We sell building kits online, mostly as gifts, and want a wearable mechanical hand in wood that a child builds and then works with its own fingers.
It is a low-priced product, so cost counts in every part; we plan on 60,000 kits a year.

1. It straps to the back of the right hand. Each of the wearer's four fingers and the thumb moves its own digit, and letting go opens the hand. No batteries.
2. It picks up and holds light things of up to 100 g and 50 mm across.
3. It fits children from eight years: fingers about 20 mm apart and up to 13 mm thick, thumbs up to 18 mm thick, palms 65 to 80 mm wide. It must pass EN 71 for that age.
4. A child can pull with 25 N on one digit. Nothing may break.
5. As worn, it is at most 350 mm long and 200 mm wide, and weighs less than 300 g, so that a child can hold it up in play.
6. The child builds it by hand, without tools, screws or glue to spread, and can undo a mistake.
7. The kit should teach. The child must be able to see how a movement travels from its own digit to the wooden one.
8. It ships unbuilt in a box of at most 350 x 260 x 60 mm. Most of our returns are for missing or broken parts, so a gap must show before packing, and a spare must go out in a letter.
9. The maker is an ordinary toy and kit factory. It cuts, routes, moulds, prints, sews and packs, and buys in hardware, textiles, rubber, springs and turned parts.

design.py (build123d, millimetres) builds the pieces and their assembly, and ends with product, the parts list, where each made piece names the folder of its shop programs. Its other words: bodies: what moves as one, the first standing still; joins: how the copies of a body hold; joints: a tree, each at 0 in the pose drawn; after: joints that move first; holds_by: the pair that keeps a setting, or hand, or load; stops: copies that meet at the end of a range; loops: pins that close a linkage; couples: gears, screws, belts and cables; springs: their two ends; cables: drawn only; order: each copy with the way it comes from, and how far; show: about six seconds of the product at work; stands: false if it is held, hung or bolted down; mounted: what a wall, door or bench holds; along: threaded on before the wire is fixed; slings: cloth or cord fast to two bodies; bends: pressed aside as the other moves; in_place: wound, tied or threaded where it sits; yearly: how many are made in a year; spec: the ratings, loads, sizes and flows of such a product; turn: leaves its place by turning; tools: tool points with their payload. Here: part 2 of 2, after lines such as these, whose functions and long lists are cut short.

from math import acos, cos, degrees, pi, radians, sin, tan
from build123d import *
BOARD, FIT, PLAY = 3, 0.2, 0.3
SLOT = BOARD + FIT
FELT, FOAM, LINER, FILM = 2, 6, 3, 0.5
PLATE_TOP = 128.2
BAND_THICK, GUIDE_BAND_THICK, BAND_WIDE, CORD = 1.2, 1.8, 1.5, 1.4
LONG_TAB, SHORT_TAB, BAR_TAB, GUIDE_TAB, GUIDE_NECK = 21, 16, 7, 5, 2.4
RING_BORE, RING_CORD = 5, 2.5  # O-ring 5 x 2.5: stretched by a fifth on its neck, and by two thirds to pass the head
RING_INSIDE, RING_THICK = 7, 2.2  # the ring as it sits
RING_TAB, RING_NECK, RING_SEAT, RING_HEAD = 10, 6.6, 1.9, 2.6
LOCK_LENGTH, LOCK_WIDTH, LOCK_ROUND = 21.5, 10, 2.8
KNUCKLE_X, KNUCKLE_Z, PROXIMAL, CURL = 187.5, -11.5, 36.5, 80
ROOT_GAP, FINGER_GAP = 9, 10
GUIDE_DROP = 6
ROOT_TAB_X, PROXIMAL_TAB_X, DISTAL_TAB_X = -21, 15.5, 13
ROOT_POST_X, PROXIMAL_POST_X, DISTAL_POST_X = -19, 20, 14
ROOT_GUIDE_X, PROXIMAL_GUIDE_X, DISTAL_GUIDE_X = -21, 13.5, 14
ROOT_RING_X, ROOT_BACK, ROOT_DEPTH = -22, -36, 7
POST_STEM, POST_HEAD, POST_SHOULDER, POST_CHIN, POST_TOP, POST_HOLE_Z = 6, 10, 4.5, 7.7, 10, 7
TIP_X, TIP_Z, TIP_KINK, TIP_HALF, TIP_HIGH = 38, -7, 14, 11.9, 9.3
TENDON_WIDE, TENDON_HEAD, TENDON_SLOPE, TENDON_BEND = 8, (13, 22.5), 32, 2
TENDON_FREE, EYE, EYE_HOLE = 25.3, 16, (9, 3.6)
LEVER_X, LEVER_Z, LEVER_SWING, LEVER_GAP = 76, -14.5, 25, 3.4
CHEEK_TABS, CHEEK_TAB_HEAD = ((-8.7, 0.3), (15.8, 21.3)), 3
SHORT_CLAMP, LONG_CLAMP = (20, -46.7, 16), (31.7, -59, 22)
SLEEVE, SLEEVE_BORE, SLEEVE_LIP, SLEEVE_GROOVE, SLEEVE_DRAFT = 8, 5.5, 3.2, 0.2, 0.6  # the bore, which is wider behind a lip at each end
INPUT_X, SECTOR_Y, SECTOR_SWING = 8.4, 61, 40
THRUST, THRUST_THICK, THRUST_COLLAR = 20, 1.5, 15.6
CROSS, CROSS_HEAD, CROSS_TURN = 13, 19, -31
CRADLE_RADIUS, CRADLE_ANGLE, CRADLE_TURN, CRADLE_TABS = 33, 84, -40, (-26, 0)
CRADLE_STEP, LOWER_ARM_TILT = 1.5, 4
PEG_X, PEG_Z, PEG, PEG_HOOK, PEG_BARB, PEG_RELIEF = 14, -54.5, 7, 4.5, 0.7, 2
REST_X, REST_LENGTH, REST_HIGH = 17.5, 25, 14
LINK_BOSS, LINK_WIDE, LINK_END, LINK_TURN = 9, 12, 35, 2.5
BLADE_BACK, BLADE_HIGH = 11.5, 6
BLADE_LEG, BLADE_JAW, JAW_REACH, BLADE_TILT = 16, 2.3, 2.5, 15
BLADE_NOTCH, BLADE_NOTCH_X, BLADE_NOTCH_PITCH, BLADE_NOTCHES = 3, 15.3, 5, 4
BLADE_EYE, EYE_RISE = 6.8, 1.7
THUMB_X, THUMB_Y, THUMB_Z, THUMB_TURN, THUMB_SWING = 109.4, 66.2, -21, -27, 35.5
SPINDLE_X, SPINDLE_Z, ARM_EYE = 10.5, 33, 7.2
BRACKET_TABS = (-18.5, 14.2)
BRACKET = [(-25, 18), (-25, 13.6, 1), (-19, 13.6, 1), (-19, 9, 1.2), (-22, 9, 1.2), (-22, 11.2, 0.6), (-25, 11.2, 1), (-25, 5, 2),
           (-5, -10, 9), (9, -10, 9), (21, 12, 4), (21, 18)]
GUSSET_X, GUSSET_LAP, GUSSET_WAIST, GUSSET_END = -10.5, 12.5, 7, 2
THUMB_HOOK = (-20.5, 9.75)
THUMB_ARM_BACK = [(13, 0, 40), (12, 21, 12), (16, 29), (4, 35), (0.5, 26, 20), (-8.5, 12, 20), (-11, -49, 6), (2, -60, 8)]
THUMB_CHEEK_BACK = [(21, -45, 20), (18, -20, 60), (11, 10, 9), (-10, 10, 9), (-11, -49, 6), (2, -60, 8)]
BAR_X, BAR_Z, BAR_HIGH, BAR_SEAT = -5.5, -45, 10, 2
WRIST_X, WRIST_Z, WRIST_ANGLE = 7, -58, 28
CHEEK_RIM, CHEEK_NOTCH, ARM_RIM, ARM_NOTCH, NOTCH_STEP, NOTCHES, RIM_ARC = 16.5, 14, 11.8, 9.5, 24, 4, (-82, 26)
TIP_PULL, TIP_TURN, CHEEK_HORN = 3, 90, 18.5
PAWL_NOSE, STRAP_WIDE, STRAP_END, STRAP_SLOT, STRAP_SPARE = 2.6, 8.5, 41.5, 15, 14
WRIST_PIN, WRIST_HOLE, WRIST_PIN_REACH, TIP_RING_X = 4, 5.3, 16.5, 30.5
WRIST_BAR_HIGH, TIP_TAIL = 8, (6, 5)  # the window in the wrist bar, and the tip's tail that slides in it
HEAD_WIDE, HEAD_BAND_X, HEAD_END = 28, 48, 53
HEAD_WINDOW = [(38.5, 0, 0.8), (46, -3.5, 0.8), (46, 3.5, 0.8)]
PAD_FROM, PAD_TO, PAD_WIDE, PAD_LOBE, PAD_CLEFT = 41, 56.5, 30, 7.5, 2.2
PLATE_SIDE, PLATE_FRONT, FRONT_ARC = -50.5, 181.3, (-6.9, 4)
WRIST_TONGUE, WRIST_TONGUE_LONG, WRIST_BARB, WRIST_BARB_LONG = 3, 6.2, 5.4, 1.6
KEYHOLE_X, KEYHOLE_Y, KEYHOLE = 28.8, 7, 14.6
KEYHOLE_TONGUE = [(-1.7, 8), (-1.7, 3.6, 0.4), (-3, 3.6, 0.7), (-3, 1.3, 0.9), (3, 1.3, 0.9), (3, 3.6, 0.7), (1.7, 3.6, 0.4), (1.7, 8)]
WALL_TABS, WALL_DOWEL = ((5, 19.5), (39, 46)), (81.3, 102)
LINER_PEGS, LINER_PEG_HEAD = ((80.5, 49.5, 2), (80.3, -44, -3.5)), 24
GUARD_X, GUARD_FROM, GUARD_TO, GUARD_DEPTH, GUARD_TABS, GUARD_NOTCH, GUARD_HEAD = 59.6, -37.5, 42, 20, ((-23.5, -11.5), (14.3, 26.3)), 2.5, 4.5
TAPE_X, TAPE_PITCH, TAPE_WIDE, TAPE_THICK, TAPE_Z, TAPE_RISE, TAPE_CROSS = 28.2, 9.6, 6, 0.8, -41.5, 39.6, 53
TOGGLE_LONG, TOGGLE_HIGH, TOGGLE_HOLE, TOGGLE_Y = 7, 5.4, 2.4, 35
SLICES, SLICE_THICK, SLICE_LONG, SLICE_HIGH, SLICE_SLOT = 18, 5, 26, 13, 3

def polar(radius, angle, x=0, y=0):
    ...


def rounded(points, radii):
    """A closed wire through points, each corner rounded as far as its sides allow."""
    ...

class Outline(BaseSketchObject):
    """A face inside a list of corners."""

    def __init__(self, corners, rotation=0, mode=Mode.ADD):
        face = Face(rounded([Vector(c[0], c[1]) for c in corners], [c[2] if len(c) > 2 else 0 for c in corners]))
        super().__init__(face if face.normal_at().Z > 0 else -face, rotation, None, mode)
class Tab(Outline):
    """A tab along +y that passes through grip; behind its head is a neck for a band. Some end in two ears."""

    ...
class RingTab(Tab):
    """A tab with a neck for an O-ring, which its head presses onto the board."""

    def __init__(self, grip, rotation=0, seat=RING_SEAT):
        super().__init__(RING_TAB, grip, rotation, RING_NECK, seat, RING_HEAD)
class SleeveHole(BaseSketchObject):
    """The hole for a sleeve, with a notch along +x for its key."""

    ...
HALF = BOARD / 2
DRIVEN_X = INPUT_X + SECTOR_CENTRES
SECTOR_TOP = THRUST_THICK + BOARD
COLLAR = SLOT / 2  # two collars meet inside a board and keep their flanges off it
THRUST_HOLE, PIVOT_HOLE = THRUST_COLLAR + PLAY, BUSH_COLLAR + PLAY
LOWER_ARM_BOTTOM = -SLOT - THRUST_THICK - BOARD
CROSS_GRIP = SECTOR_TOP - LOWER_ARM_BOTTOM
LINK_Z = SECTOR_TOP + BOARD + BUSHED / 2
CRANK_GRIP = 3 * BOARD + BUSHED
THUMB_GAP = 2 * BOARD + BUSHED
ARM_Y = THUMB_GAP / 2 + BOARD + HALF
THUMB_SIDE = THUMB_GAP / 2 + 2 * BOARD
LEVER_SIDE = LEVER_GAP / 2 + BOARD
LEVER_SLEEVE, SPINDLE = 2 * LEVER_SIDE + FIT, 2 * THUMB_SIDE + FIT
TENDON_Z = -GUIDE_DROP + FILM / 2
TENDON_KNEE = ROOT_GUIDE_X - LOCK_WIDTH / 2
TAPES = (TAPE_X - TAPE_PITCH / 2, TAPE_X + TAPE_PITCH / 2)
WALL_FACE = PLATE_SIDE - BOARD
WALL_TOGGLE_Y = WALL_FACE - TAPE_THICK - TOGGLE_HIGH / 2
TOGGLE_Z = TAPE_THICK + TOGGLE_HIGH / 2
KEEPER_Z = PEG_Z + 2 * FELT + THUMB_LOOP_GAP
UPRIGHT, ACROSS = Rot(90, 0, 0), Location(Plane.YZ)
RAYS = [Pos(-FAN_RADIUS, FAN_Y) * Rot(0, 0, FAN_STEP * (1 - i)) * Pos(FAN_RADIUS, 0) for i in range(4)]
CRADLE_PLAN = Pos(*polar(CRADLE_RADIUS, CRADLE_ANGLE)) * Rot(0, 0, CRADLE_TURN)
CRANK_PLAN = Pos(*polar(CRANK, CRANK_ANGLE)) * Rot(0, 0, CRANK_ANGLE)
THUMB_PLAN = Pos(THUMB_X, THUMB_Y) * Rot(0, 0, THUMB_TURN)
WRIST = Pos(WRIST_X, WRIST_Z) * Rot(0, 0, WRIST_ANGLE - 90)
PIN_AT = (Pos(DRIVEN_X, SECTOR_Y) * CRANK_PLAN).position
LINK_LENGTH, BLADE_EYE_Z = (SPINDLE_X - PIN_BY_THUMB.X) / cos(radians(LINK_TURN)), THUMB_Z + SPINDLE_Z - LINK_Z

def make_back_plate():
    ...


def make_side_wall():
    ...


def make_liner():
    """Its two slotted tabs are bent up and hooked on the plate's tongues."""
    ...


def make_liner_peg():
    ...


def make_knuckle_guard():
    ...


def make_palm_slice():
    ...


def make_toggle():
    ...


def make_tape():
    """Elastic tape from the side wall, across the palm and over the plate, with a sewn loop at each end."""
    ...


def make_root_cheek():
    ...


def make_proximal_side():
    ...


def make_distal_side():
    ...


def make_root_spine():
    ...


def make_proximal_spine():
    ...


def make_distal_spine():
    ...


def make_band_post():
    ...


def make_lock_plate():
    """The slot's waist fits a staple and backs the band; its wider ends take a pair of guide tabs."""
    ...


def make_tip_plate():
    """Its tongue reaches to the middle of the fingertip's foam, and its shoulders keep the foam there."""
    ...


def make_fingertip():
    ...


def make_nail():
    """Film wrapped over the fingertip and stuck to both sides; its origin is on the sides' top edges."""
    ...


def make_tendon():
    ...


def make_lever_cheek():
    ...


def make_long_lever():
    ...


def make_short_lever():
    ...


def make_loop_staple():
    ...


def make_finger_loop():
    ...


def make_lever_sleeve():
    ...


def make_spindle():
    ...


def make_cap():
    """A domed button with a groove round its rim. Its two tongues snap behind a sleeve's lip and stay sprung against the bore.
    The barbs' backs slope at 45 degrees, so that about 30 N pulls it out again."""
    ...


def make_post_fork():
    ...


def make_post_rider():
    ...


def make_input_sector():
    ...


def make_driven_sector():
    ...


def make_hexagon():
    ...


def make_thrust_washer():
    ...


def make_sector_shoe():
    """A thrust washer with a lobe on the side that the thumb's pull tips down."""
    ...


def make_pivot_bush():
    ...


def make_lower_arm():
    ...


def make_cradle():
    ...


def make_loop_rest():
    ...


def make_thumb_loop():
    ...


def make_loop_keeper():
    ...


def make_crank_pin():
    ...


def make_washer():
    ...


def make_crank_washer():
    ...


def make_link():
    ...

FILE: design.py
def make_link_blade():
    """Its leg fills the link's slot and its jaw hooks under the link; the spindle keeps it from tilting out. The eye is a short slot, since the spindle rises as the thumb swings."""
    lap, jaw = SLOT / 2, -SLOT / 2 - BLADE_JAW
    back, front = BLADE_BACK + FIT / 2, BLADE_BACK + BLADE_LEG - FIT / 2
    relief = back + SLOT * tan(radians(BLADE_TILT))
    with BuildPart() as blade:
        with BuildSketch():
            Outline([(relief, lap), (back, -lap), (BLADE_BACK - JAW_REACH, -lap), (BLADE_BACK - JAW_REACH, jaw, 0.8), (BLADE_BACK + BLADE_LEG / 3, jaw, 3), (front, -HALF), (front, lap),
                     (LINK_LENGTH, lap), (LINK_LENGTH, lap + BLADE_HIGH), (relief, lap + BLADE_HIGH, 0.8)])
            with Locations((LINK_LENGTH, BLADE_EYE_Z + EYE_RISE / 2)):
                SlotCenterToCenter(EYE_RISE, 2 * BLADE_EYE, rotation=90)
                SlotCenterToCenter(EYE_RISE, SLEEVE + 2 * FIT, rotation=90, mode=Mode.SUBTRACT)
            with Locations(*[(BLADE_NOTCH_X + k * BLADE_NOTCH_PITCH, lap + BLADE_HIGH) for k in range(BLADE_NOTCHES)]):
                Circle(BLADE_NOTCH / 2, mode=Mode.SUBTRACT)
        extrude(amount=HALF, both=True)
    return blade.part


# ---------------------------------------------------------------- thumb

def make_thumb_bracket():
    with BuildPart() as bracket:
        with BuildSketch():
            Outline(BRACKET)
            with Locations(*[(x, -THUMB_Z - BOARD) for x in BRACKET_TABS]):
                RingTab(BOARD)
            Circle(PIVOT_HOLE / 2, mode=Mode.SUBTRACT)
            with Locations((GUSSET_X, GUSSET_LAP)):
                Rectangle(SLOT, -THUMB_Z, align=(Align.CENTER, Align.MIN), mode=Mode.SUBTRACT)
        extrude(amount=HALF, both=True)
    return bracket.part


def make_bracket_gusset():
    """It laps into the bracket and bears on the back plate between the thumb's arms, so that the bracket can't lean."""
    arm, cheek, fork = ARM_Y - HALF - PLAY, THUMB_GAP / 2 - PLAY, HALF + FIT / 4
    half = [(arm, -THUMB_Z - BOARD), (arm, GUSSET_WAIST, 1), (cheek, GUSSET_WAIST), (cheek, GUSSET_END, 1), (fork, GUSSET_END, 0.6), (fork, GUSSET_LAP)]
    with BuildPart() as gusset:
        with BuildSketch():
            Outline(half + [(-c[0], *c[1:]) for c in reversed(half)])
        extrude(amount=HALF, both=True)
    return gusset.part


def notched_rim(floor, rim, horn, wide, tooth_round, floor_round):
    """The corners of a rim round the wrist, with a parallel notch for each of the tip's angles; the tooth behind the first reaches out to horn."""
    corners = []
    for k in range(NOTCHES):
        notch = [(rim, -wide / 2, tooth_round) if k else (horn, -wide / 2, 0.5), (floor, -wide / 2, floor_round), (floor, wide / 2, floor_round), (rim, wide / 2, tooth_round)]
        corners += [(*tuple((WRIST * Rot(0, 0, k * NOTCH_STEP) * Pos(x, y)).position)[:2], r) for x, y, r in notch]
    return [(*polar(horn, RIM_ARC[0], WRIST_X, WRIST_Z), 2), *corners, (*polar(rim, RIM_ARC[1], WRIST_X, WRIST_Z), 2)]


def thumb_holes():
    """What the arms and cheeks share: slots for the two bars, and the hole for the wrist bar's pins."""
    with BuildSketch() as holes:
        Rectangle(BAR_TAB + FIT, SLOT)
        with Locations((BAR_X, BAR_Z)):
            Rectangle(SLOT, BAR_TAB + FIT)
        with Locations(WRIST):
            Circle(WRIST_HOLE / 2)
    return holes.sketch


def make_thumb_arm():
    holes = thumb_holes()
    with BuildPart() as arm:
        with BuildSketch():
            Outline(notched_rim(ARM_NOTCH, ARM_RIM, ARM_RIM, PAWL_NOSE + FIT, 0.7, 1.2) + THUMB_ARM_BACK)
            with Locations((SPINDLE_X, SPINDLE_Z)):
                Circle(ARM_EYE)
                SleeveHole(-90)
            add(holes, mode=Mode.SUBTRACT)
        extrude(amount=HALF, both=True)
    return arm.part


def make_thumb_cheek():
    """The tip, pulled out, turns from the horn to the front edge."""
    holes = thumb_holes()
    with BuildPart() as cheek:
        with BuildSketch():
            Outline(notched_rim(CHEEK_NOTCH, CHEEK_RIM, CHEEK_HORN, SLOT, 1.2, 0.3) + THUMB_CHEEK_BACK)
            add(holes, mode=Mode.SUBTRACT)
        extrude(amount=HALF, both=True)
    return cheek.part


def make_pivot_bar():
    with BuildPart() as bar:
        with BuildSketch():
            Rectangle(RING_TAB, THUMB_GAP)
            for side, turn in ((1, 0), (-1, 180)):
                with Locations((0, side * THUMB_GAP / 2)):
                    Tab(BAR_TAB, 2 * BOARD, turn)
        extrude(amount=HALF, both=True)
    return bar.part


def make_band_bar():
    with BuildPart() as bar:
        with BuildSketch():
            Rectangle(THUMB_GAP, BAR_HIGH)
            for side in (1, -1):
                with Locations((side * THUMB_GAP / 2, 0)):
                    Tab(BAR_TAB, 2 * BOARD, -90 * side)
            with Locations((0, -BAR_HIGH / 2)):
                Tab(BAR_TAB, 0, 180, BOARD, BAR_SEAT)
        extrude(amount=HALF, both=True)
    return bar.part


def make_wrist_bar():
    """The tip's pivot: its pins turn in the cheeks, arms and straps, and the tip's tail slides in its window."""
    with BuildPart() as bar:
        with BuildSketch():
            RectangleRounded(2 * WRIST_PIN_REACH, WRIST_PIN, 1.2)
            RectangleRounded(THUMB_GAP - PLAY, WRIST_BAR_HIGH, 0.8)
            Rectangle(TIP_TAIL[1] + FIT, SLOT, mode=Mode.SUBTRACT)
        extrude(amount=HALF, both=True)
    return bar.part


def make_thumb_tip():
    """Its shoulders sit in a notch of each cheek. Pulled out along the straps, against the grip of its O-rings, it turns to another notch."""
    shank, body, head, band, tail = (THUMB_GAP - PLAY) / 2, THUMB_GAP / 2 + BOARD, HEAD_WIDE / 2, BAND_WIDE / 2, TIP_TAIL[1] / 2
    half = [(-TIP_TAIL[0], tail, 1), (HALF, tail), (HALF, shank), (CHEEK_NOTCH + PLAY, shank), (CHEEK_NOTCH + PLAY, body), (STRAP_END + PLAY, body), (HEAD_BAND_X - 3, head, 1),
            (HEAD_BAND_X - band, head, 0.4), (HEAD_BAND_X - band, head - BAND_THICK), (HEAD_BAND_X + band, head - BAND_THICK), (HEAD_BAND_X + band, head, 0.4), (HEAD_END, head, 2)]
    with BuildPart() as tip:
        with BuildSketch():
            Outline(half + [(c[0], -c[1], *c[2:]) for c in reversed(half)])
            for side, turn in ((1, 0), (-1, 180)):
                with Locations((TIP_RING_X, side * body)):
                    RingTab(2 * BOARD, turn)
            Outline(HEAD_WINDOW, mode=Mode.SUBTRACT)
        extrude(amount=HALF, both=True)
    return tip.part


def make_thumb_pawl():
    nose, side = PAWL_NOSE / 2, STRAP_WIDE / 2
    half = [(ARM_NOTCH + FIT, nose, 1.2), (ARM_RIM + PLAY, nose), (ARM_RIM + PLAY, side, 1), (STRAP_END, side, 2)]
    with BuildPart() as pawl:
        with BuildSketch():
            Outline(half + [(c[0], -c[1], *c[2:]) for c in reversed(half)])
            with Locations((TIP_RING_X, 0)):
                Rectangle(RING_TAB + FIT, SLOT, mode=Mode.SUBTRACT)
        extrude(amount=HALF, both=True)
    return pawl.part


def make_thumb_strap():
    side = STRAP_WIDE / 2
    with BuildPart() as strap:
        with BuildSketch():
            Outline([(-side - 0.5, -side, 4), (STRAP_END, -side, 2.5), (STRAP_END, side, 2.5), (-side - 0.5, side, 4)])
            with Locations((0, 0), (STRAP_SPARE, 0)):
                Circle(WRIST_HOLE / 2, mode=Mode.SUBTRACT)
            with Locations((TIP_RING_X + RING_TAB / 2 + TIP_PULL, 0)):
                Rectangle(STRAP_SLOT, SLOT, align=(Align.MAX, Align.CENTER), mode=Mode.SUBTRACT)
        extrude(amount=HALF, both=True)
    return strap.part


def make_thumb_pad():
    """Three lobes at its end, and a waist for the band that ties it to the tip."""
    side, waist, band = PAD_WIDE / 2, HEAD_WIDE / 2 - BAND_THICK, BAND_WIDE / 2
    half = [(PAD_FROM, side, 3), (HEAD_BAND_X - 2 * band, side, 1.5), (HEAD_BAND_X - band, waist), (HEAD_BAND_X + band, waist), (HEAD_BAND_X + 2 * band, side, 1.5),
            (PAD_TO - 1, side, 4), (PAD_TO - 1, PAD_LOBE + 2, 4), (PAD_TO - PAD_CLEFT, PAD_LOBE, 1.5), (PAD_TO, PAD_LOBE / 2, 12)]
    with BuildPart() as pad:
        with BuildSketch():
            Outline(half + [(c[0], -c[1], *c[2:]) for c in reversed(half)])
        extrude(amount=FOAM / 2, both=True)
    return pad.part


# ---------------------------------------------------------------- bought rubber, as it is stretched

def band(corners, thickness=BAND_THICK):
    """A flat rubber band round the corners that it is stretched over."""
    with BuildPart() as ring:
        with BuildSketch():
            core = Outline(corners)
            offset(amount=thickness)
            add(core, mode=Mode.SUBTRACT)
        extrude(amount=BAND_WIDE / 2, both=True)
    return ring.part


def straight_band(length, width=BOARD, thickness=BAND_THICK):
    return band([(-length / 2, -width / 2), (length / 2, -width / 2), (length / 2, width / 2), (-length / 2, width / 2)], thickness)


def cord(points, radius=0.9):
    """A rubber band of round section through points in space."""
    path = rounded([Vector(*p) for p in points], [radius] * len(points))
    with BuildPart() as ring:
        for edge in path.edges():
            with BuildSketch(Plane(edge @ 0, z_dir=edge % 0)):
                Circle(CORD / 2)
            sweep(path=edge)
    return ring.part


def make_long_lock_band():
    return straight_band(LONG_TAB - 2 * BAND_THICK)


def make_short_lock_band():
    return straight_band(SHORT_TAB - 2 * BAND_THICK)


def make_bar_band():
    return straight_band(BAR_TAB - 2 * BAND_THICK)


def make_root_guide_band():
    return straight_band(ROOT_GAP + 2 * BOARD, GUIDE_NECK, GUIDE_BAND_THICK)


def make_guide_band():
    return straight_band(FINGER_GAP + 2 * BOARD, GUIDE_NECK, GUIDE_BAND_THICK)


def make_post_band():
    neck = CROSS / 2 - GUIDE_BAND_THICK
    return band([tuple(Vector(neck, y).rotate(Axis.Z, 90 * k))[:2] for k in range(4) for y in (-HALF, HALF)], GUIDE_BAND_THICK)


def make_knuckle_band():
    return straight_band(PROXIMAL_POST_X - ROOT_POST_X + POST_STEM)


def make_middle_band():
    return straight_band(PROXIMAL + DISTAL_POST_X - PROXIMAL_POST_X + POST_STEM)


def make_bracket_band():
    return straight_band(CHEEK_TABS[1][1] - CHEEK_TABS[0][0] - 2 * BAND_THICK, 2 * LEVER_SIDE)


def make_wall_band():
    return straight_band(WALL_TABS[1][1] - WALL_TABS[0][0] - 2 * BAND_THICK)


def make_guard_band():
    return straight_band(GUARD_TABS[1][1] - GUARD_TABS[0][0] - 2 * GUARD_NOTCH, FOAM)


def make_pad_band():
    return straight_band(HEAD_WIDE - 2 * BAND_THICK, BOARD + FOAM)


def make_thumb_band():
    y, low = HALF + CORD / 2 + 0.15, BAR_Z - BAR_HIGH / 2 - CORD / 2 - 0.2
    strand = [(THUMB_HOOK[0], y, THUMB_HOOK[1]), (BAR_X - y, y, low), (BAR_X + y, y, low)]
    return cord(strand + [(x, -y, z) for x, y, z in reversed(strand)])

def make_strap_band():
    wide, neck, pull = (TAPE_PITCH + TAPE_WIDE) / 2 + CORD, KEYHOLE_TONGUE[-1][0] + CORD / 2 + 0.15, (TOGGLE_HOLE - CORD) / 2
    strand = [(wide, TOGGLE_Y - pull, TOGGLE_Z), (neck, KEYHOLE_Y + 5.2, CORD), (neck, KEYHOLE_Y + 4.6, -BOARD - CORD / 2 - 0.1)]
    return cord([(TAPE_X + x if y > 20 else KEYHOLE_X + x, y, z) for x, y, z in strand + [(-x, y, z) for x, y, z in reversed(strand)]])


def make_toggle_band():
    """Round both tape loops, between their toggles and the side wall."""
    return straight_band(TAPE_PITCH + TAPE_WIDE, TOGGLE_LONG + 1)


def make_o_ring():
    with BuildPart() as ring:
        Torus((RING_INSIDE + RING_THICK) / 2, RING_THICK / 2)
    return ring.part


# ---------------------------------------------------------------- assembly

HAND = Pos(0, 0, PLATE_TOP)
SIDES = (1, -1)
KNUCKLES = [HAND * ray * Pos(KNUCKLE_X, 0, KNUCKLE_Z) for ray in RAYS]
MIDDLES = [knuckle * Pos(PROXIMAL, 0) for knuckle in KNUCKLES]
TIPS = [middle * Pos(TIP_X, 0, TIP_Z) * Rot(0, TIP_KINK, 0) for middle in MIDDLES]
LEVERS = [HAND * ray * Pos(LEVER_X, 0, LEVER_Z) for ray in RAYS]
CLAMPS = [pivot * Pos(x, 0, z) * Rot(0, -tilt, 0) for pivot, (x, z, tilt) in zip(LEVERS, [LONG_CLAMP] * 3 + [SHORT_CLAMP])]
INPUT, DRIVEN = HAND * Pos(INPUT_X, SECTOR_Y), HAND * Pos(DRIVEN_X, SECTOR_Y)
CRADLE_AT = INPUT * CRADLE_PLAN * Pos(0, 0, LOWER_ARM_BOTTOM)
CRANK_AT = DRIVEN * CRANK_PLAN * Pos(0, 0, THRUST_THICK)
POSTS = [INPUT * Pos(0, 0, LOWER_ARM_BOTTOM) * Rot(0, 0, CROSS_TURN), DRIVEN * Pos(0, 0, -BOARD)]
LINK_AT = HAND * Pos(PIN_AT.X, PIN_AT.Y, LINK_Z) * Rot(0, 0, THUMB_TURN + LINK_TURN)
THUMB = HAND * THUMB_PLAN * Pos(0, 0, THUMB_Z)
SPINDLE_AT = THUMB * Pos(SPINDLE_X, 0, SPINDLE_Z) * Rot(0, 90, 0)
THUMB_TIP = THUMB * Pos(WRIST_X, 0, WRIST_Z) * Rot(0, 90 - WRIST_ANGLE, 0)
PEGS = [HAND * Pos(x, y) * Rot(0, 0, turn) for x, y, turn in LINER_PEGS]
SEAT, RING_Z = BAND_WIDE / 2, RING_SEAT / 2
KNUCKLE_BAND_Z, MIDDLE_BAND_Z = POST_CHIN - SEAT, POST_SHOULDER + SEAT
TURNED, ON_END, OVER = Rot(0, 0, 90), Rot(0, 90, 0), Rot(180, 0, 0)

if __name__ == "__main__":
    lock, post, ring, cap, toggle = make_lock_plate(), make_band_post(), make_o_ring(), make_cap(), make_toggle()
    long_band, short_band, guide_band, bar_band = make_long_lock_band(), make_short_lock_band(), make_guide_band(), make_bar_band()
    root_cheek, proximal_side, distal_side = make_root_cheek(), make_proximal_side(), make_distal_side()
    root_spine, proximal_spine, distal_spine = make_root_spine(), make_proximal_spine(), make_distal_spine()
    root_guide_band, knuckle_band, middle_band = make_root_guide_band(), make_knuckle_band(), make_middle_band()
    tendon, fingertip, nail = make_tendon(), make_fingertip(), make_nail()
    long_lever, lever_cheek, lever_sleeve, bracket_band = make_long_lever(), make_lever_cheek(), make_lever_sleeve(), make_bracket_band()
    finger_loop, staple, liner_peg, palm_slice, tape = make_finger_loop(), make_loop_staple(), make_liner_peg(), make_palm_slice(), make_tape()
    post_fork, post_rider, post_band, thrust_washer = make_post_fork(), make_post_rider(), make_post_band(), make_thrust_washer()
    thumb_arm, thumb_cheek, thumb_pawl, thumb_strap = make_thumb_arm(), make_thumb_cheek(), make_thumb_pawl(), make_thumb_strap()
    washer, crank_washer, pivot_bush, tip_plate = make_washer(), make_crank_washer(), make_pivot_bush(), make_tip_plate()
    blue_cap, green_cap = cap, make_cap()
    root_side, finger_side = (ROOT_GAP + BOARD) / 2, (FINGER_GAP + BOARD) / 2
    guide_z, guide_band_z = -GUIDE_DROP - HALF, -GUIDE_DROP - BOARD - SEAT
    assembly = Compound(children=[
        HAND * Pos(0, 0, -HALF) * make_back_plate(),  # Back plate-1
        HAND * Pos(0, PLATE_SIDE - HALF) * UPRIGHT * make_side_wall(),  # Side wall-1
        HAND * Pos((WALL_TABS[0][0] + WALL_TABS[1][1]) / 2, WALL_FACE - SEAT, -HALF) * UPRIGHT * make_wall_band(),  # Wall band-1
        *[k * Pos(0, s * root_side) * UPRIGHT * root_cheek for k in KNUCKLES for s in SIDES],  # Root cheek
        *[k * Pos(0, s * finger_side) * UPRIGHT * proximal_side for k in KNUCKLES for s in SIDES],  # Proximal side
        *[m * Pos(0, s * finger_side) * UPRIGHT * distal_side for m in MIDDLES for s in SIDES],  # Distal side
        *[k * root_spine for k in KNUCKLES],  # Root spine
        *[k * proximal_spine for k in KNUCKLES],  # Proximal spine
        *[m * distal_spine for m in MIDDLES],  # Distal spine
        *[k * Pos(ROOT_POST_X, 0) * UPRIGHT * post for k in KNUCKLES],  # Band post
        *[k * Pos(PROXIMAL_POST_X, 0) * UPRIGHT * post for k in KNUCKLES],  # Band post
        *[m * Pos(DISTAL_POST_X, 0) * UPRIGHT * post for m in MIDDLES],  # Band post
        *[k * Pos(ROOT_GUIDE_X, 0, guide_z) * TURNED * lock for k in KNUCKLES],  # Lock plate
        *[k * Pos(PROXIMAL_GUIDE_X, 0, guide_z) * TURNED * lock for k in KNUCKLES],  # Lock plate
        *[m * Pos(DISTAL_GUIDE_X, 0, guide_z) * TURNED * lock for m in MIDDLES],  # Lock plate
        *[c * Pos(0, -BOARD - FELT) * UPRIGHT * TURNED * lock for c in CLAMPS],  # Lock plate
        *[t * Pos(0, s * finger_side, -HALF) * Rot(0, 0, 90 - 90 * s) * tip_plate for t in TIPS for s in SIDES],  # Tip plate
        *[k * Pos(ROOT_TAB_X, s * (root_side + HALF + SEAT)) * UPRIGHT * long_band for k in KNUCKLES for s in SIDES],  # Long lock band
        *[k * Pos(PROXIMAL_TAB_X, s * (finger_side + HALF + SEAT)) * UPRIGHT * long_band for k in KNUCKLES for s in SIDES],  # Long lock band
        *[p * Pos(0, 0, SEAT) * long_band for p in PEGS],  # Long lock band
        *[k * Pos(ROOT_POST_X, 0, HALF + SEAT) * short_band for k in KNUCKLES],  # Short lock band
        *[k * Pos(PROXIMAL_POST_X, 0, HALF + SEAT) * short_band for k in KNUCKLES],  # Short lock band
        *[m * Pos(DISTAL_POST_X, 0, HALF + SEAT) * short_band for m in MIDDLES],  # Short lock band
        *[c * Pos(0, -HALF - FELT - BOARD - SEAT) * UPRIGHT * TURNED * short_band for c in CLAMPS],  # Short lock band
        *[t * Pos(0, s * finger_side, -BOARD - SEAT) * short_band for t in TIPS for s in SIDES],  # Short lock band
        *[m * Pos(DISTAL_TAB_X, s * (finger_side + HALF + SEAT)) * UPRIGHT * short_band for m in MIDDLES for s in SIDES],  # Short lock band
        *[k * Pos(ROOT_GUIDE_X, 0, guide_band_z) * TURNED * root_guide_band for k in KNUCKLES],  # Root guide band
        *[k * Pos(PROXIMAL_GUIDE_X, 0, guide_band_z) * TURNED * guide_band for k in KNUCKLES],  # Guide band
        *[m * Pos(DISTAL_GUIDE_X, 0, guide_band_z) * TURNED * guide_band for m in MIDDLES],  # Guide band
        *[k * Pos((ROOT_POST_X + PROXIMAL_POST_X) / 2, 0, KNUCKLE_BAND_Z) * knuckle_band for k in KNUCKLES],  # Knuckle band
        *[k * Pos((PROXIMAL_POST_X + PROXIMAL + DISTAL_POST_X) / 2, 0, MIDDLE_BAND_Z) * middle_band for k in KNUCKLES],  # Middle band
        *[k * Pos(0, 0, TENDON_Z) * tendon for k in KNUCKLES],  # Tendon
        *[t * UPRIGHT * fingertip for t in TIPS],  # Fingertip
        *[t * Pos(0, 0, TIP_HIGH) * nail for t in TIPS],  # Nail
        *[k * Pos(ROOT_RING_X, s * root_side, RING_Z - KNUCKLE_Z) * ring for k in KNUCKLES for s in SIDES],  # O-ring
        *[CRADLE_AT * Pos(x, 0, CROSS_GRIP + RING_THICK / 2) * ring for x in CRADLE_TABS],  # O-ring
        *[THUMB * Pos(x, 0, RING_Z - THUMB_Z) * ring for x in BRACKET_TABS],  # O-ring
        *[THUMB_TIP * Pos(TIP_RING_X, s * (THUMB_SIDE + BOARD + RING_Z)) * UPRIGHT * ring for s in SIDES],  # O-ring
        CRANK_AT * Pos(0, 0, CRANK_GRIP + RING_Z) * ring,  # O-ring-15
        CRADLE_AT * Pos(REST_X + BOARD + RING_Z, 0, PEG_Z - REST_HIGH / 2) * ON_END * ring,  # O-ring-16
        *[v * UPRIGHT * long_lever for v in LEVERS[:3]],  # Long lever
        LEVERS[3] * UPRIGHT * make_short_lever(),  # Short lever-1
        *[v * Pos(0, s * (LEVER_SIDE - HALF)) * UPRIGHT * lever_cheek for v in LEVERS for s in SIDES],  # Lever cheek
        *[v * UPRIGHT * lever_sleeve for v in LEVERS],  # Lever sleeve
        *[v * Pos(0, s * LEVER_SLEEVE / 2) * Rot(-90 * s, 0, 0) * blue_cap for v in LEVERS for s in SIDES],  # Lever cap
        *[v * Pos((CHEEK_TABS[0][0] + CHEEK_TABS[1][1]) / 2, 0, SEAT - LEVER_Z) * bracket_band for v in LEVERS],  # Bracket band
        *[c * Rot(0, 0, 180) * finger_loop for c in CLAMPS],  # Finger loop
        *[c * Pos(0, HALF + FELT) * ON_END * Rot(0, 0, 180) * staple for c in CLAMPS],  # Loop staple
        HAND * Pos(0, 0, -BOARD - LINER / 2) * make_liner(),  # Liner-1
        *[p * Pos(0, 0, -BOARD - LINER) * UPRIGHT * liner_peg for p in PEGS],  # Liner peg
        HAND * Pos(GUARD_X, 0, -BOARD) * ACROSS * make_knuckle_guard(),  # Knuckle guard-1
        HAND * Pos(GUARD_X, (GUARD_TABS[0][0] + GUARD_TABS[1][1]) / 2, SEAT) * TURNED * make_guard_band(),  # Guard band-1
        *[HAND * Pos(x, 0) * ACROSS * tape for x in TAPES],  # Tape
        *[HAND * Pos(x + s * HALF, TOGGLE_Y, TOGGLE_Z) * ACROSS * toggle for x in TAPES for s in SIDES],  # Toggle
        *[HAND * Pos(x + s * HALF, WALL_TOGGLE_Y, TAPE_Z) * ACROSS * TURNED * toggle for x in TAPES for s in SIDES],  # Toggle
        HAND * make_strap_band(),  # Strap band-1
        HAND * Pos(TAPE_X, WALL_FACE - SEAT, TAPE_Z) * UPRIGHT * make_toggle_band(),  # Toggle band-1
        *[HAND * Pos(TAPE_X, PLATE_SIDE + (k + 0.5) * SLICE_THICK, TAPE_Z - (SLICE_SLOT - TAPE_THICK) / 2) * UPRIGHT * palm_slice for k in range(SLICES)],  # Palm slice
        *[p * UPRIGHT * post_fork for p in POSTS],  # Post fork
        *[p * ACROSS * post_rider for p in POSTS],  # Post rider
        *[p * Pos(0, 0, CROSS_GRIP + SEAT) * post_band for p in POSTS],  # Post band
        INPUT * Pos(0, 0, -SLOT) * Rot(0, 0, CROSS_TURN) * OVER * thrust_washer,  # Thrust washer-1
        DRIVEN * Pos(0, 0, THRUST_THICK) * OVER * thrust_washer,  # Thrust washer-2
        DRIVEN * Pos(0, 0, THRUST_THICK + SLOT) * thrust_washer,  # Thrust washer-3
        INPUT * make_sector_shoe(),  # Sector shoe-1
        INPUT * Pos(0, 0, SECTOR_TOP - HALF) * make_input_sector(),  # Input sector-1
        INPUT * Pos(0, 0, LOWER_ARM_BOTTOM + HALF) * make_lower_arm(),  # Lower arm-1
        CRADLE_AT * UPRIGHT * make_cradle(),  # Cradle-1
        CRADLE_AT * Pos(REST_X + HALF, 0, PEG_Z) * ACROSS * make_loop_rest(),  # Loop rest-1
        CRADLE_AT * Pos(PEG_X, 0, (PEG_Z + KEEPER_Z) / 2) * make_thumb_loop(),  # Thumb loop-1
        CRADLE_AT * Pos(PEG_X, 0, KEEPER_Z + FOAM / 2) * make_loop_keeper(),  # Loop keeper-1
        DRIVEN * Pos(0, 0, SECTOR_TOP - HALF) * make_driven_sector(),  # Driven sector-1
        POSTS[1] * Pos(0, 0, CROSS_GRIP - HALF) * make_hexagon(),  # Hexagon-1
        CRANK_AT * UPRIGHT * make_crank_pin(),  # Crank pin-1
        *[CRANK_AT * Pos(0, 0, z) * crank_washer for z in (BOARD + HALF, CRANK_GRIP - HALF)],  # Crank washer
        LINK_AT * make_link(),  # Link-1
        LINK_AT * UPRIGHT * make_link_blade(),  # Link blade-1
        THUMB * UPRIGHT * make_thumb_bracket(),  # Thumb bracket-1
        THUMB * Pos(GUSSET_X, 0) * ACROSS * make_bracket_gusset(),  # Bracket gusset-1
        THUMB * make_pivot_bar(),  # Pivot bar-1
        *[THUMB * Pos(0, s * COLLAR) * Rot(-90 * s, 0, 0) * pivot_bush for s in SIDES],  # Pivot bush
        *[CRANK_AT * Pos(0, 0, LINK_Z - THRUST_THICK + s * COLLAR) * Rot(90 - 90 * s, 0, 0) * pivot_bush for s in SIDES],  # Pivot bush
        THUMB * Pos(BAR_X, 0, BAR_Z) * ACROSS * make_band_bar(),  # Band bar-1
        *[THUMB * Pos(0, s * (THUMB_GAP / 2 - HALF)) * UPRIGHT * washer for s in SIDES],  # Washer
        *[THUMB * Pos(0, s * (ARM_Y - BOARD)) * UPRIGHT * thumb_cheek for s in SIDES],  # Thumb cheek
        *[THUMB * Pos(0, s * ARM_Y) * UPRIGHT * thumb_arm for s in SIDES],  # Thumb arm
        *[THUMB * Pos(0, s * (THUMB_SIDE + SEAT)) * UPRIGHT * bar_band for s in SIDES],  # Bar band
        *[THUMB * Pos(BAR_X, s * (THUMB_SIDE + SEAT), BAR_Z) * UPRIGHT * TURNED * bar_band for s in SIDES],  # Bar band
        THUMB_TIP * ACROSS * make_wrist_bar(),  # Wrist bar-1
        THUMB_TIP * make_thumb_tip(),  # Thumb tip-1
        *[THUMB_TIP * Pos(0, s * ARM_Y) * UPRIGHT * thumb_pawl for s in SIDES],  # Thumb pawl
        *[THUMB_TIP * Pos(0, s * (ARM_Y + BOARD)) * UPRIGHT * thumb_strap for s in SIDES],  # Thumb strap
        THUMB_TIP * Pos(0, 0, HALF + FOAM / 2) * make_thumb_pad(),  # Thumb pad-1
        THUMB_TIP * Pos(HEAD_BAND_X, 0, FOAM / 2) * ACROSS * make_pad_band(),  # Pad band-1
        THUMB * make_thumb_band(),  # Thumb band-1
        SPINDLE_AT * UPRIGHT * make_spindle(),  # Spindle-1
        *[SPINDLE_AT * Pos(0, s * SPINDLE / 2) * Rot(-90 * s, 0, 0) * green_cap for s in SIDES],  # Spindle cap
    ])


# ---------------------------------------------------------------- product

def one(name, i, first=0):
    """Finger i's copy, in a row of four that follows the first copies of that piece."""
    return f"{name}-{first + i + 1}"


def two(name, i, first=0):
    """Finger i's pair of copies, thumb side first."""
    return [f"{name}-{first + 2 * i + k}" for k in (1, 2)]


def point(place, x=0, y=0, z=0):
    return [round(v, 3) for v in (place * Pos(x, y, z)).position]


def way(place, x=0, y=0, z=0):
    return [round(v, 5) for v in (place * Pos(x, y, z)).position - place.position]


def put(copies, direction, travel=30):
    return {"put": [copies] if isinstance(copies, str) else copies, "from": direction, "travel": travel}


def stretch(copies):
    return {"put": [copies] if isinstance(copies, str) else copies, "in_place": "wound"}


def both_sides(copies, place, travel=20):
    return [put(copy, way(place, y=side), travel) for copy, side in zip(copies, SIDES)]


def finger_steps(i):
    place, under_tip = KNUCKLES[i], way(TIPS[i], z=-1)
    steps = []
    for k, (middle, sides, bands) in enumerate((("Root spine", "Root cheek", two("Long lock band", i)), ("Proximal spine", "Proximal side", two("Long lock band", i, 8)),
                                                ("Distal spine", "Distal side", two("Short lock band", i, 24)))):
        steps += [put(one(middle, i), UP), put(one("Band post", i, 4 * k), DOWN), stretch(one("Short lock band", i, 4 * k)), *both_sides(two(sides, i), place), stretch(bands)]
    tip = {"group": f"tip {i + 1}", "steps": [put(one("Fingertip", i), UP), *both_sides(two("Tip plate", i), place)]}
    return [tip, {"group": f"finger {i + 1}", "steps": [
        *steps, put(one("Tendon", i), DOWN), put([one("Lock plate", i, first) for first in (0, 4, 8)], DOWN),
        stretch([one("Root guide band", i), one("Guide band", i), one("Guide band", i, 4)]),
        put(f"@tip {i + 1}", under_tip), stretch(two("Short lock band", i, 16)), put(one("Nail", i), way(TIPS[i], z=1)),
        stretch(one("Middle band", i)), stretch(one("Knuckle band", i))]}]


def lever_steps(i):
    place = LEVERS[i]
    return {"group": f"lever {i + 1}", "steps": [
        put(SICKLES[i], UP), put(one("Finger loop", i), way(CLAMPS[i], x=-1)), put(one("Loop staple", i), way(place, y=1)),
        put(one("Lock plate", i, 12), way(place, y=-1)), stretch(one("Short lock band", i, 12)), put(one("Lever sleeve", i), way(place, y=1)),
        *both_sides(two("Lever cheek", i), place), *both_sides(two("Lever cap", i), place)]}


def tendon_run(i):
    """The line that a tendon's pull takes: from the lever's hook, over the two guides, to the clamp under the distal segment."""
    digit, place, edge = DIGITS[i], KNUCKLES[i], LOCK_WIDTH / 2
    span = place * Pos(TENDON_KNEE, 0, TENDON_Z) * Rot(0, -TENDON_SLOPE, 0)
    guides = [("frame", ROOT_GUIDE_X + x) for x in (-edge, edge)] + [(f"{digit} proximal", PROXIMAL_GUIDE_X + x) for x in (-edge, edge)]
    return {"d": FILM, "finish": "white plastic", "through": [
        [f"{digit} lever", point(span, -TENDON_FREE + EYE_HOLE[0] / 2), way(span, x=1)],
        *[[body, point(place, x, 0, TENDON_Z), way(place, x=1)] for body, x in guides + [(f"{digit} distal", PROXIMAL + DISTAL_GUIDE_X - edge)]]]}


def made(names, material, finish, **more):
    return {name: {"folder": name.lower().replace(" ", "_"), "material": material, "finish": finish, **more} for name in names}


def rubber(names, size, colour):
    return {name: {"bought": f"rubber band, {size}", "material": "rubber NR", "finish": f"{colour} rubber"} for name in names}


UP, DOWN = [0, 0, 1], [0, 0, -1]
DIGITS = ("index", "middle", "ring", "little")
SICKLES = ("Long lever-1", "Long lever-2", "Long lever-3", "Short lever-1")
BLUE, ORANGE, GREEN = "#17509e", "#f59a3c", "#76b82a"

product = {
    "name": "Wearable wooden mechanical hand",
    "yearly": 60000,
    "pieces": {
        **made(["Back plate", "Side wall", "Root cheek", "Proximal side", "Distal side", "Root spine", "Proximal spine", "Distal spine", "Band post", "Lock plate", "Tip plate",
                "Long lever", "Short lever", "Lever cheek", "Loop staple", "Liner peg", "Toggle", "Post fork", "Post rider", "Input sector", "Driven sector", "Lower arm", "Cradle",
                "Loop rest", "Hexagon", "Crank pin", "Crank washer", "Link", "Link blade", "Thumb bracket", "Bracket gusset", "Pivot bar", "Band bar", "Washer", "Thumb cheek",
                "Thumb arm", "Wrist bar", "Thumb tip", "Thumb pawl", "Thumb strap"], "MDF", "MDF"),
        **made(["Fingertip", "Thumb pad", "Liner", "Knuckle guard", "Palm slice", "Loop keeper"], "foam", "#f57a14 foam"),
        **made(["Finger loop", "Thumb loop"], "felt", "#66676b felt"),
        **made(["Tendon"], "PP", "white plastic", flexible=True),
        **made(["Nail"], "PET", "#17175a plastic", flexible=True),
        **made(["Thrust washer", "Sector shoe", "Pivot bush"], "HDPE", "black plastic"),
        **made(["Lever sleeve", "Spindle"], "PP", "#e3cc2a plastic"),
        "Lever cap": {"folder": "cap", "material": "acetal (POM)", "finish": "#9db8ea plastic"},
        "Spindle cap": {"folder": "cap", "material": "acetal (POM)", "finish": "#7d9440 plastic"},
        "O-ring": {"bought": f"O-ring {RING_BORE} x {RING_CORD}, drawn as it is stretched", "material": "rubber NBR", "finish": "black rubber"},
        "Tape": {"bought": "woven elastic tape 6 mm, sewn loops", "material": "fabric", "finish": "black fabric"},
        **rubber(["Long lock band", "Short lock band", "Toggle band"], "8 mm across, 1.5 mm section", BLUE),
        **rubber(["Root guide band", "Guide band", "Post band"], "8 mm across, 2 mm section", BLUE),
        **rubber(["Bar band"], "3.2 mm across, 1.5 mm section", BLUE),
        **rubber(["Knuckle band", "Middle band", "Bracket band", "Wall band", "Pad band"], "16 mm across, 1.8 mm section", ORANGE),
        **rubber(["Strap band"], "38 mm across, 1.6 mm section", ORANGE),
        **rubber(["Guard band", "Thumb band"], "25 mm across, 1.6 mm section", GREEN),
    },
    "bodies": {
        "frame": ["Back plate-1"],
        **{f"{d} lever": [SICKLES[i], one("Finger loop", i), one("Loop staple", i), one("Lock plate", i, 12), one("Short lock band", i, 12), one("Tendon", i)] for i, d in enumerate(DIGITS)},
        **{f"{d} proximal": [*two("Proximal side", i), one("Proximal spine", i), one("Band post", i, 4), one("Lock plate", i, 4), *two("Long lock band", i, 8),
                             one("Short lock band", i, 4), one("Guide band", i), one("Middle band", i)] for i, d in enumerate(DIGITS)},
        **{f"{d} distal": [*two("Distal side", i), one("Distal spine", i), one("Band post", i, 8), one("Lock plate", i, 8), *two("Tip plate", i), one("Short lock band", i, 8),
                           *two("Short lock band", i, 16), *two("Short lock band", i, 24), one("Guide band", i, 4), one("Fingertip", i), one("Nail", i)] for i, d in enumerate(DIGITS)},
        "thumb input": ["Input sector-1", "Lower arm-1", "Post fork-1", "Post rider-1", "Post band-1", "Sector shoe-1", "Thrust washer-1", "Cradle-1", "O-ring-9", "O-ring-10",
                        "Loop rest-1", "O-ring-16", "Thumb loop-1", "Loop keeper-1"],
        "thumb crank": ["Driven sector-1", "Crank pin-1", *two("Crank washer", 0), *two("Pivot bush", 1), "O-ring-15"],
        "thumb link": ["Link-1", "Link blade-1"],
        "thumb": ["Pivot bar-1", "Band bar-1", "Spindle-1", *two("Bar band", 1),
                  *[copy for name in ("Pivot bush", "Washer", "Thumb cheek", "Thumb arm", "Bar band", "Spindle cap") for copy in two(name, 0)]],
        "thumb wrist": ["Wrist bar-1", *two("Thumb strap", 0)],
        "thumb tip": ["Thumb tip-1", "Thumb pad-1", "Pad band-1", *two("Thumb pawl", 0), "O-ring-13", "O-ring-14"],
    },
    "joins": [
        *[[cap, one("Lever sleeve", i), "snap"] for i in range(4) for cap in two("Lever cap", i)],
        *[[cap, "Spindle-1", "snap"] for cap in two("Spindle cap", 0)],
        *[[one("Nail", i), side, "glue"] for i in range(4) for side in two("Distal side", i)],
    ],
    "joints": [
        *[joint for i, d in enumerate(DIGITS) for joint in (
            {"name": f"{d} lever", "type": "hinge", "on": "frame", "moves": f"{d} lever", "at": point(LEVERS[i]), "axis": way(LEVERS[i], y=1), "range": [0, LEVER_SWING]},
            {"name": f"{d} knuckle", "type": "hinge", "on": "frame", "moves": f"{d} proximal", "at": point(KNUCKLES[i]), "axis": way(KNUCKLES[i], y=1), "range": [0, CURL]},
            {"name": f"{d} middle", "type": "hinge", "on": f"{d} proximal", "moves": f"{d} distal", "at": point(MIDDLES[i]), "axis": way(MIDDLES[i], y=1), "range": [0, CURL]})],
        {"name": "thumb input", "type": "hinge", "on": "frame", "moves": "thumb input", "at": point(INPUT), "axis": DOWN, "range": [0, SECTOR_SWING], "holds_by": "hand"},
        {"name": "thumb crank", "type": "hinge", "on": "frame", "moves": "thumb crank", "at": point(DRIVEN, z=SECTOR_TOP - HALF), "axis": UP, "range": [0, SECTOR_SWING]},
        {"name": "thumb link", "type": "hinge", "on": "thumb crank", "moves": "thumb link", "at": point(LINK_AT), "axis": UP},
        {"name": "thumb swing", "type": "hinge", "on": "frame", "moves": "thumb", "at": point(THUMB), "axis": way(THUMB, y=-1), "range": [0, THUMB_SWING]},
        {"name": "tip angle", "type": "hinge", "on": "thumb", "moves": "thumb wrist", "at": point(THUMB_TIP), "axis": way(THUMB, y=-1), "range": [0, TIP_TURN],
         "after": {"tip pull": TIP_PULL}, "holds_by": ["Thumb tip-1", "Thumb cheek-1"]},
        {"name": "tip pull", "type": "slide", "on": "thumb wrist", "moves": "thumb tip", "at": point(THUMB_TIP, TIP_RING_X), "axis": way(THUMB_TIP, x=1), "range": [0, TIP_PULL],
         "holds_by": ["O-ring-13", "Thumb strap-1"]},
    ],
    "stops": [
        *[stop for i, d in enumerate(DIGITS) for stop in (
            {"joint": f"{d} lever", "at": 0, "between": [SICKLES[i], "Back plate-1"]},
            *[{"joint": f"{d} knuckle", "at": end, "between": [two("Proximal side", i)[0], two("Root cheek", i)[0]]} for end in (0, CURL)],
            *[{"joint": f"{d} middle", "at": end, "between": [two("Distal side", i)[0], two("Proximal side", i)[0]]} for end in (0, CURL)])],
        {"joint": "thumb input", "at": 0, "between": ["Input sector-1", "Driven sector-1"]},
        {"joint": "thumb input", "at": SECTOR_SWING, "between": ["Cradle-1", "Back plate-1"]},
        *[{"joint": "tip angle", "at": end, "between": ["Thumb tip-1", "Thumb cheek-1"]} for end in (0, TIP_TURN)],
        {"joint": "tip pull", "at": 0, "between": ["Thumb tip-1", "Wrist bar-1"]},
        {"joint": "tip pull", "at": TIP_PULL, "between": ["Thumb tip-1", "Thumb strap-1"]},
    ],
    "loops": [{"between": ["thumb link", "thumb"], "type": "slot", "at": point(LINK_AT, LINK_LENGTH, 0, BLADE_EYE_Z), "axis": way(THUMB, y=1), "along": UP}],
    "couples": [
        {"follows": "thumb crank", "drive": "thumb input", "ratio": 1, "between": ["Driven sector-1", "Input sector-1"]},
        *[{"follows": f"{d} {joint}", "drive": f"{d} lever", "ratio": CURL / LEVER_SWING, "cable": True}
          for i, d in enumerate(DIGITS) for joint in ("knuckle", "middle")],
    ],
    "slings": [[one("Tendon", i), f"{d} lever", f"{d} distal"] for i, d in enumerate(DIGITS)],
    "bends": [[one("Tendon", i), one("Lock plate", i, first)] for i in range(4) for first in (0, 4)],
    "cables": [tendon_run(i) for i in range(4)],
    # As a finger curls, its return bands lie over the spines' noses and so stay above the pivots
    "springs": [
        *[spring for i, d in enumerate(DIGITS) for spring in (
            {"copy": one("Knuckle band", i), "from": ["frame", point(KNUCKLES[i], ROOT_POST_X - POST_STEM / 2, 0, KNUCKLE_BAND_Z)],
             "to": [f"{d} proximal", point(KNUCKLES[i], PROXIMAL_POST_X + POST_STEM / 2, 0, KNUCKLE_BAND_Z)]},
            {"copy": one("Middle band", i), "from": [f"{d} proximal", point(KNUCKLES[i], PROXIMAL_POST_X - POST_STEM / 2, 0, MIDDLE_BAND_Z)],
             "to": [f"{d} distal", point(MIDDLES[i], DISTAL_POST_X + POST_STEM / 2, 0, MIDDLE_BAND_Z)]})],
        {"copy": "Thumb band-1", "from": ["frame", point(THUMB, THUMB_HOOK[0], 0, THUMB_HOOK[1])], "to": ["thumb", point(THUMB, BAR_X, 0, BAR_Z - BAR_HIGH / 2 - CORD / 2)]},
    ],
    "order": [
        *[step for i in range(4) for step in (*finger_steps(i), lever_steps(i))],
        {"group": "thumb tip", "steps": [put("Thumb tip-1", UP), put("Wrist bar-1", way(THUMB_TIP, x=-1), 12)]},
        {"group": "thumb", "steps": [
            put("Thumb bracket-1", UP), put("Bracket gusset-1", UP), put("Pivot bar-1", way(THUMB, y=1)), *both_sides(two("Pivot bush", 0), THUMB), *both_sides(two("Washer", 0), THUMB),
            put("Thumb cheek-1", way(THUMB, y=1)), put("Band bar-1", way(THUMB, y=-1), 40), put("@thumb tip", way(THUMB, y=-1), 40), put("Thumb cheek-2", way(THUMB, y=-1)),
            *both_sides(two("Thumb arm", 0), THUMB), stretch(two("Bar band", 0) + two("Bar band", 1)), *both_sides(two("Thumb pawl", 0), THUMB), *both_sides(two("Thumb strap", 0), THUMB),
            stretch(["O-ring-13", "O-ring-14"]), put("Thumb pad-1", way(THUMB_TIP, z=1)), stretch("Pad band-1"), stretch("Thumb band-1")]},

        {"group": "cradle", "steps": [
            put("Cradle-1", UP), put("Loop rest-1", way(CRADLE_AT, x=1), 12), stretch("O-ring-16"),
            *[{"put": [copy], "path": [[0, 0, rise], way(CRADLE_AT, x=-PEG_HOOK / 2), [0, 0, 12]]} for copy, rise in (("Thumb loop-1", FOAM), ("Loop keeper-1", 0.1))],
            {"put": ["Lower arm-1"], "turn": {"at": point(CRADLE_AT, CRADLE_TABS[0] - RING_TAB / 2), "axis": way(CRADLE_AT, y=-1), "angle": LOWER_ARM_TILT},
             "path": [way(CRADLE_AT, x=-CRADLE_STEP), [0, 0, 30]]},
            put("Post rider-1", DOWN), put("Post fork-1", DOWN), put("Thrust washer-1", UP)]},
        {"group": "crank", "steps": [
            put("Driven sector-1", UP), put("Crank pin-1", DOWN), *[put(copy, UP) for copy in ("Crank washer-1", "Pivot bush-4", "Link-1", "Pivot bush-3", "Crank washer-2")], stretch("O-ring-15"),
            {"put": ["Link blade-1"], "turn": {"at": point(LINK_AT, BLADE_BACK, 0, -HALF), "axis": way(LINK_AT, y=-1), "angle": BLADE_TILT},
             "path": [way(LINK_AT * Rot(0, -BLADE_TILT, 0), x=JAW_REACH + 0.7), [0, 0, 20]]}]},
        put("Back plate-1", UP),
        put("@thumb", DOWN, 45), stretch(["O-ring-11", "O-ring-12"]),
        *[step for i in range(4) for step in (put(f"@lever {i + 1}", DOWN, 15), stretch(one("Bracket band", i)), put(f"@finger {i + 1}", DOWN, 20),
                                              *[stretch(copy) for copy in two("O-ring", i)])],
        put("Knuckle guard-1", DOWN, 12), stretch("Guard band-1"), {"put": ["Liner-1"], "path": [[-WRIST_TONGUE_LONG - WRIST_BARB_LONG, 0, 0], [0, 0, -15]]},
        put(two("Liner peg", 0), DOWN, 15), stretch(two("Long lock band", 0, 16)),
        put("Side wall-1", [0, -1, 0]), stretch("Wall band-1"),
        *[put(f"Palm slice-{k + 1}", DOWN) for k in range(SLICES)],
        {"put": two("Tape", 0), "in_place": "threaded"},
        *[put(f"Toggle-{k}", [side, 0, 0], 12) for first in (0, 4) for k, side in ((first + 1, -1), (first + 2, -1), (first + 4, 1), (first + 3, 1))],
        {"put": ["Strap band-1"], "in_place": "threaded"}, stretch("Toggle band-1"),
        # The builder waxes both faces of the plate's lobe, where the input sector and the lower arm slide; the kit's block of wax isn't among the pieces above
        put("Post rider-2", DOWN), put("Post fork-2", DOWN), put("@cradle", DOWN, 20), put(["Sector shoe-1", "Thrust washer-2"], UP), put("Input sector-1", UP),
        stretch(["Post band-1", "O-ring-9", "O-ring-10"]), put("@crank", UP), put("Thrust washer-3", UP), put("Hexagon-1", UP), stretch("Post band-2"),
        put("Spindle-1", way(THUMB, y=1)), *both_sides(two("Spindle cap", 0), THUMB),
    ],
    "show": [
        {"move": {"index lever": LEVER_SWING}, "seconds": 0.6},
        {"move": {"middle lever": LEVER_SWING}, "seconds": 0.5},
        {"move": {"ring lever": LEVER_SWING, "little lever": LEVER_SWING}, "seconds": 0.6},
        {"move": {f"{d} lever": 0 for d in DIGITS}, "seconds": 0.8},
        {"move": {"tip pull": TIP_PULL}, "seconds": 0.3},
        {"move": {"tip angle": 2 * NOTCH_STEP}, "seconds": 0.5},
        {"move": {"tip angle": NOTCH_STEP}, "seconds": 0.3},
        {"move": {"tip pull": 0}, "seconds": 0.3},
        {"move": {"index lever": 13, "middle lever": 13, "ring lever": 14, "little lever": 15, "thumb input": 32}, "seconds": 1.4},
        {"move": {**{f"{d} lever": 0 for d in DIGITS}, "thumb input": 0}, "seconds": 1},
    ],
    # With its tip in the second notch, the thumb meets the index fingertip from 20 degrees of swing on, whichever finger joint leads; the load is shared by thumb and fingers
    "tools": [{"on": "Thumb pad-1", "at": point(THUMB_TIP, HEAD_BAND_X, 0, HALF + FOAM), "payload_kg": 0.1}],
    "stands": False,
    "mounted": ["Back plate-1"],  # it is worn: liner and palm strap hold the plate on the back of a hand
    "spec": {
        "grams": 240,
        "work": [{"drive": "index lever", "by": "finger", "out": "index knuckle", "travel": CURL, "newtons": 60},
                 {"drive": "thumb input", "by": "finger", "out": "thumb swing", "travel": THUMB_SWING, "newtons": 150}],
        "loads": [{"joint": "index lever", "newtons": 25}, {"joint": "thumb input", "newtons": 25}],  # a child's full pull with one digit, an estimate
    },
}
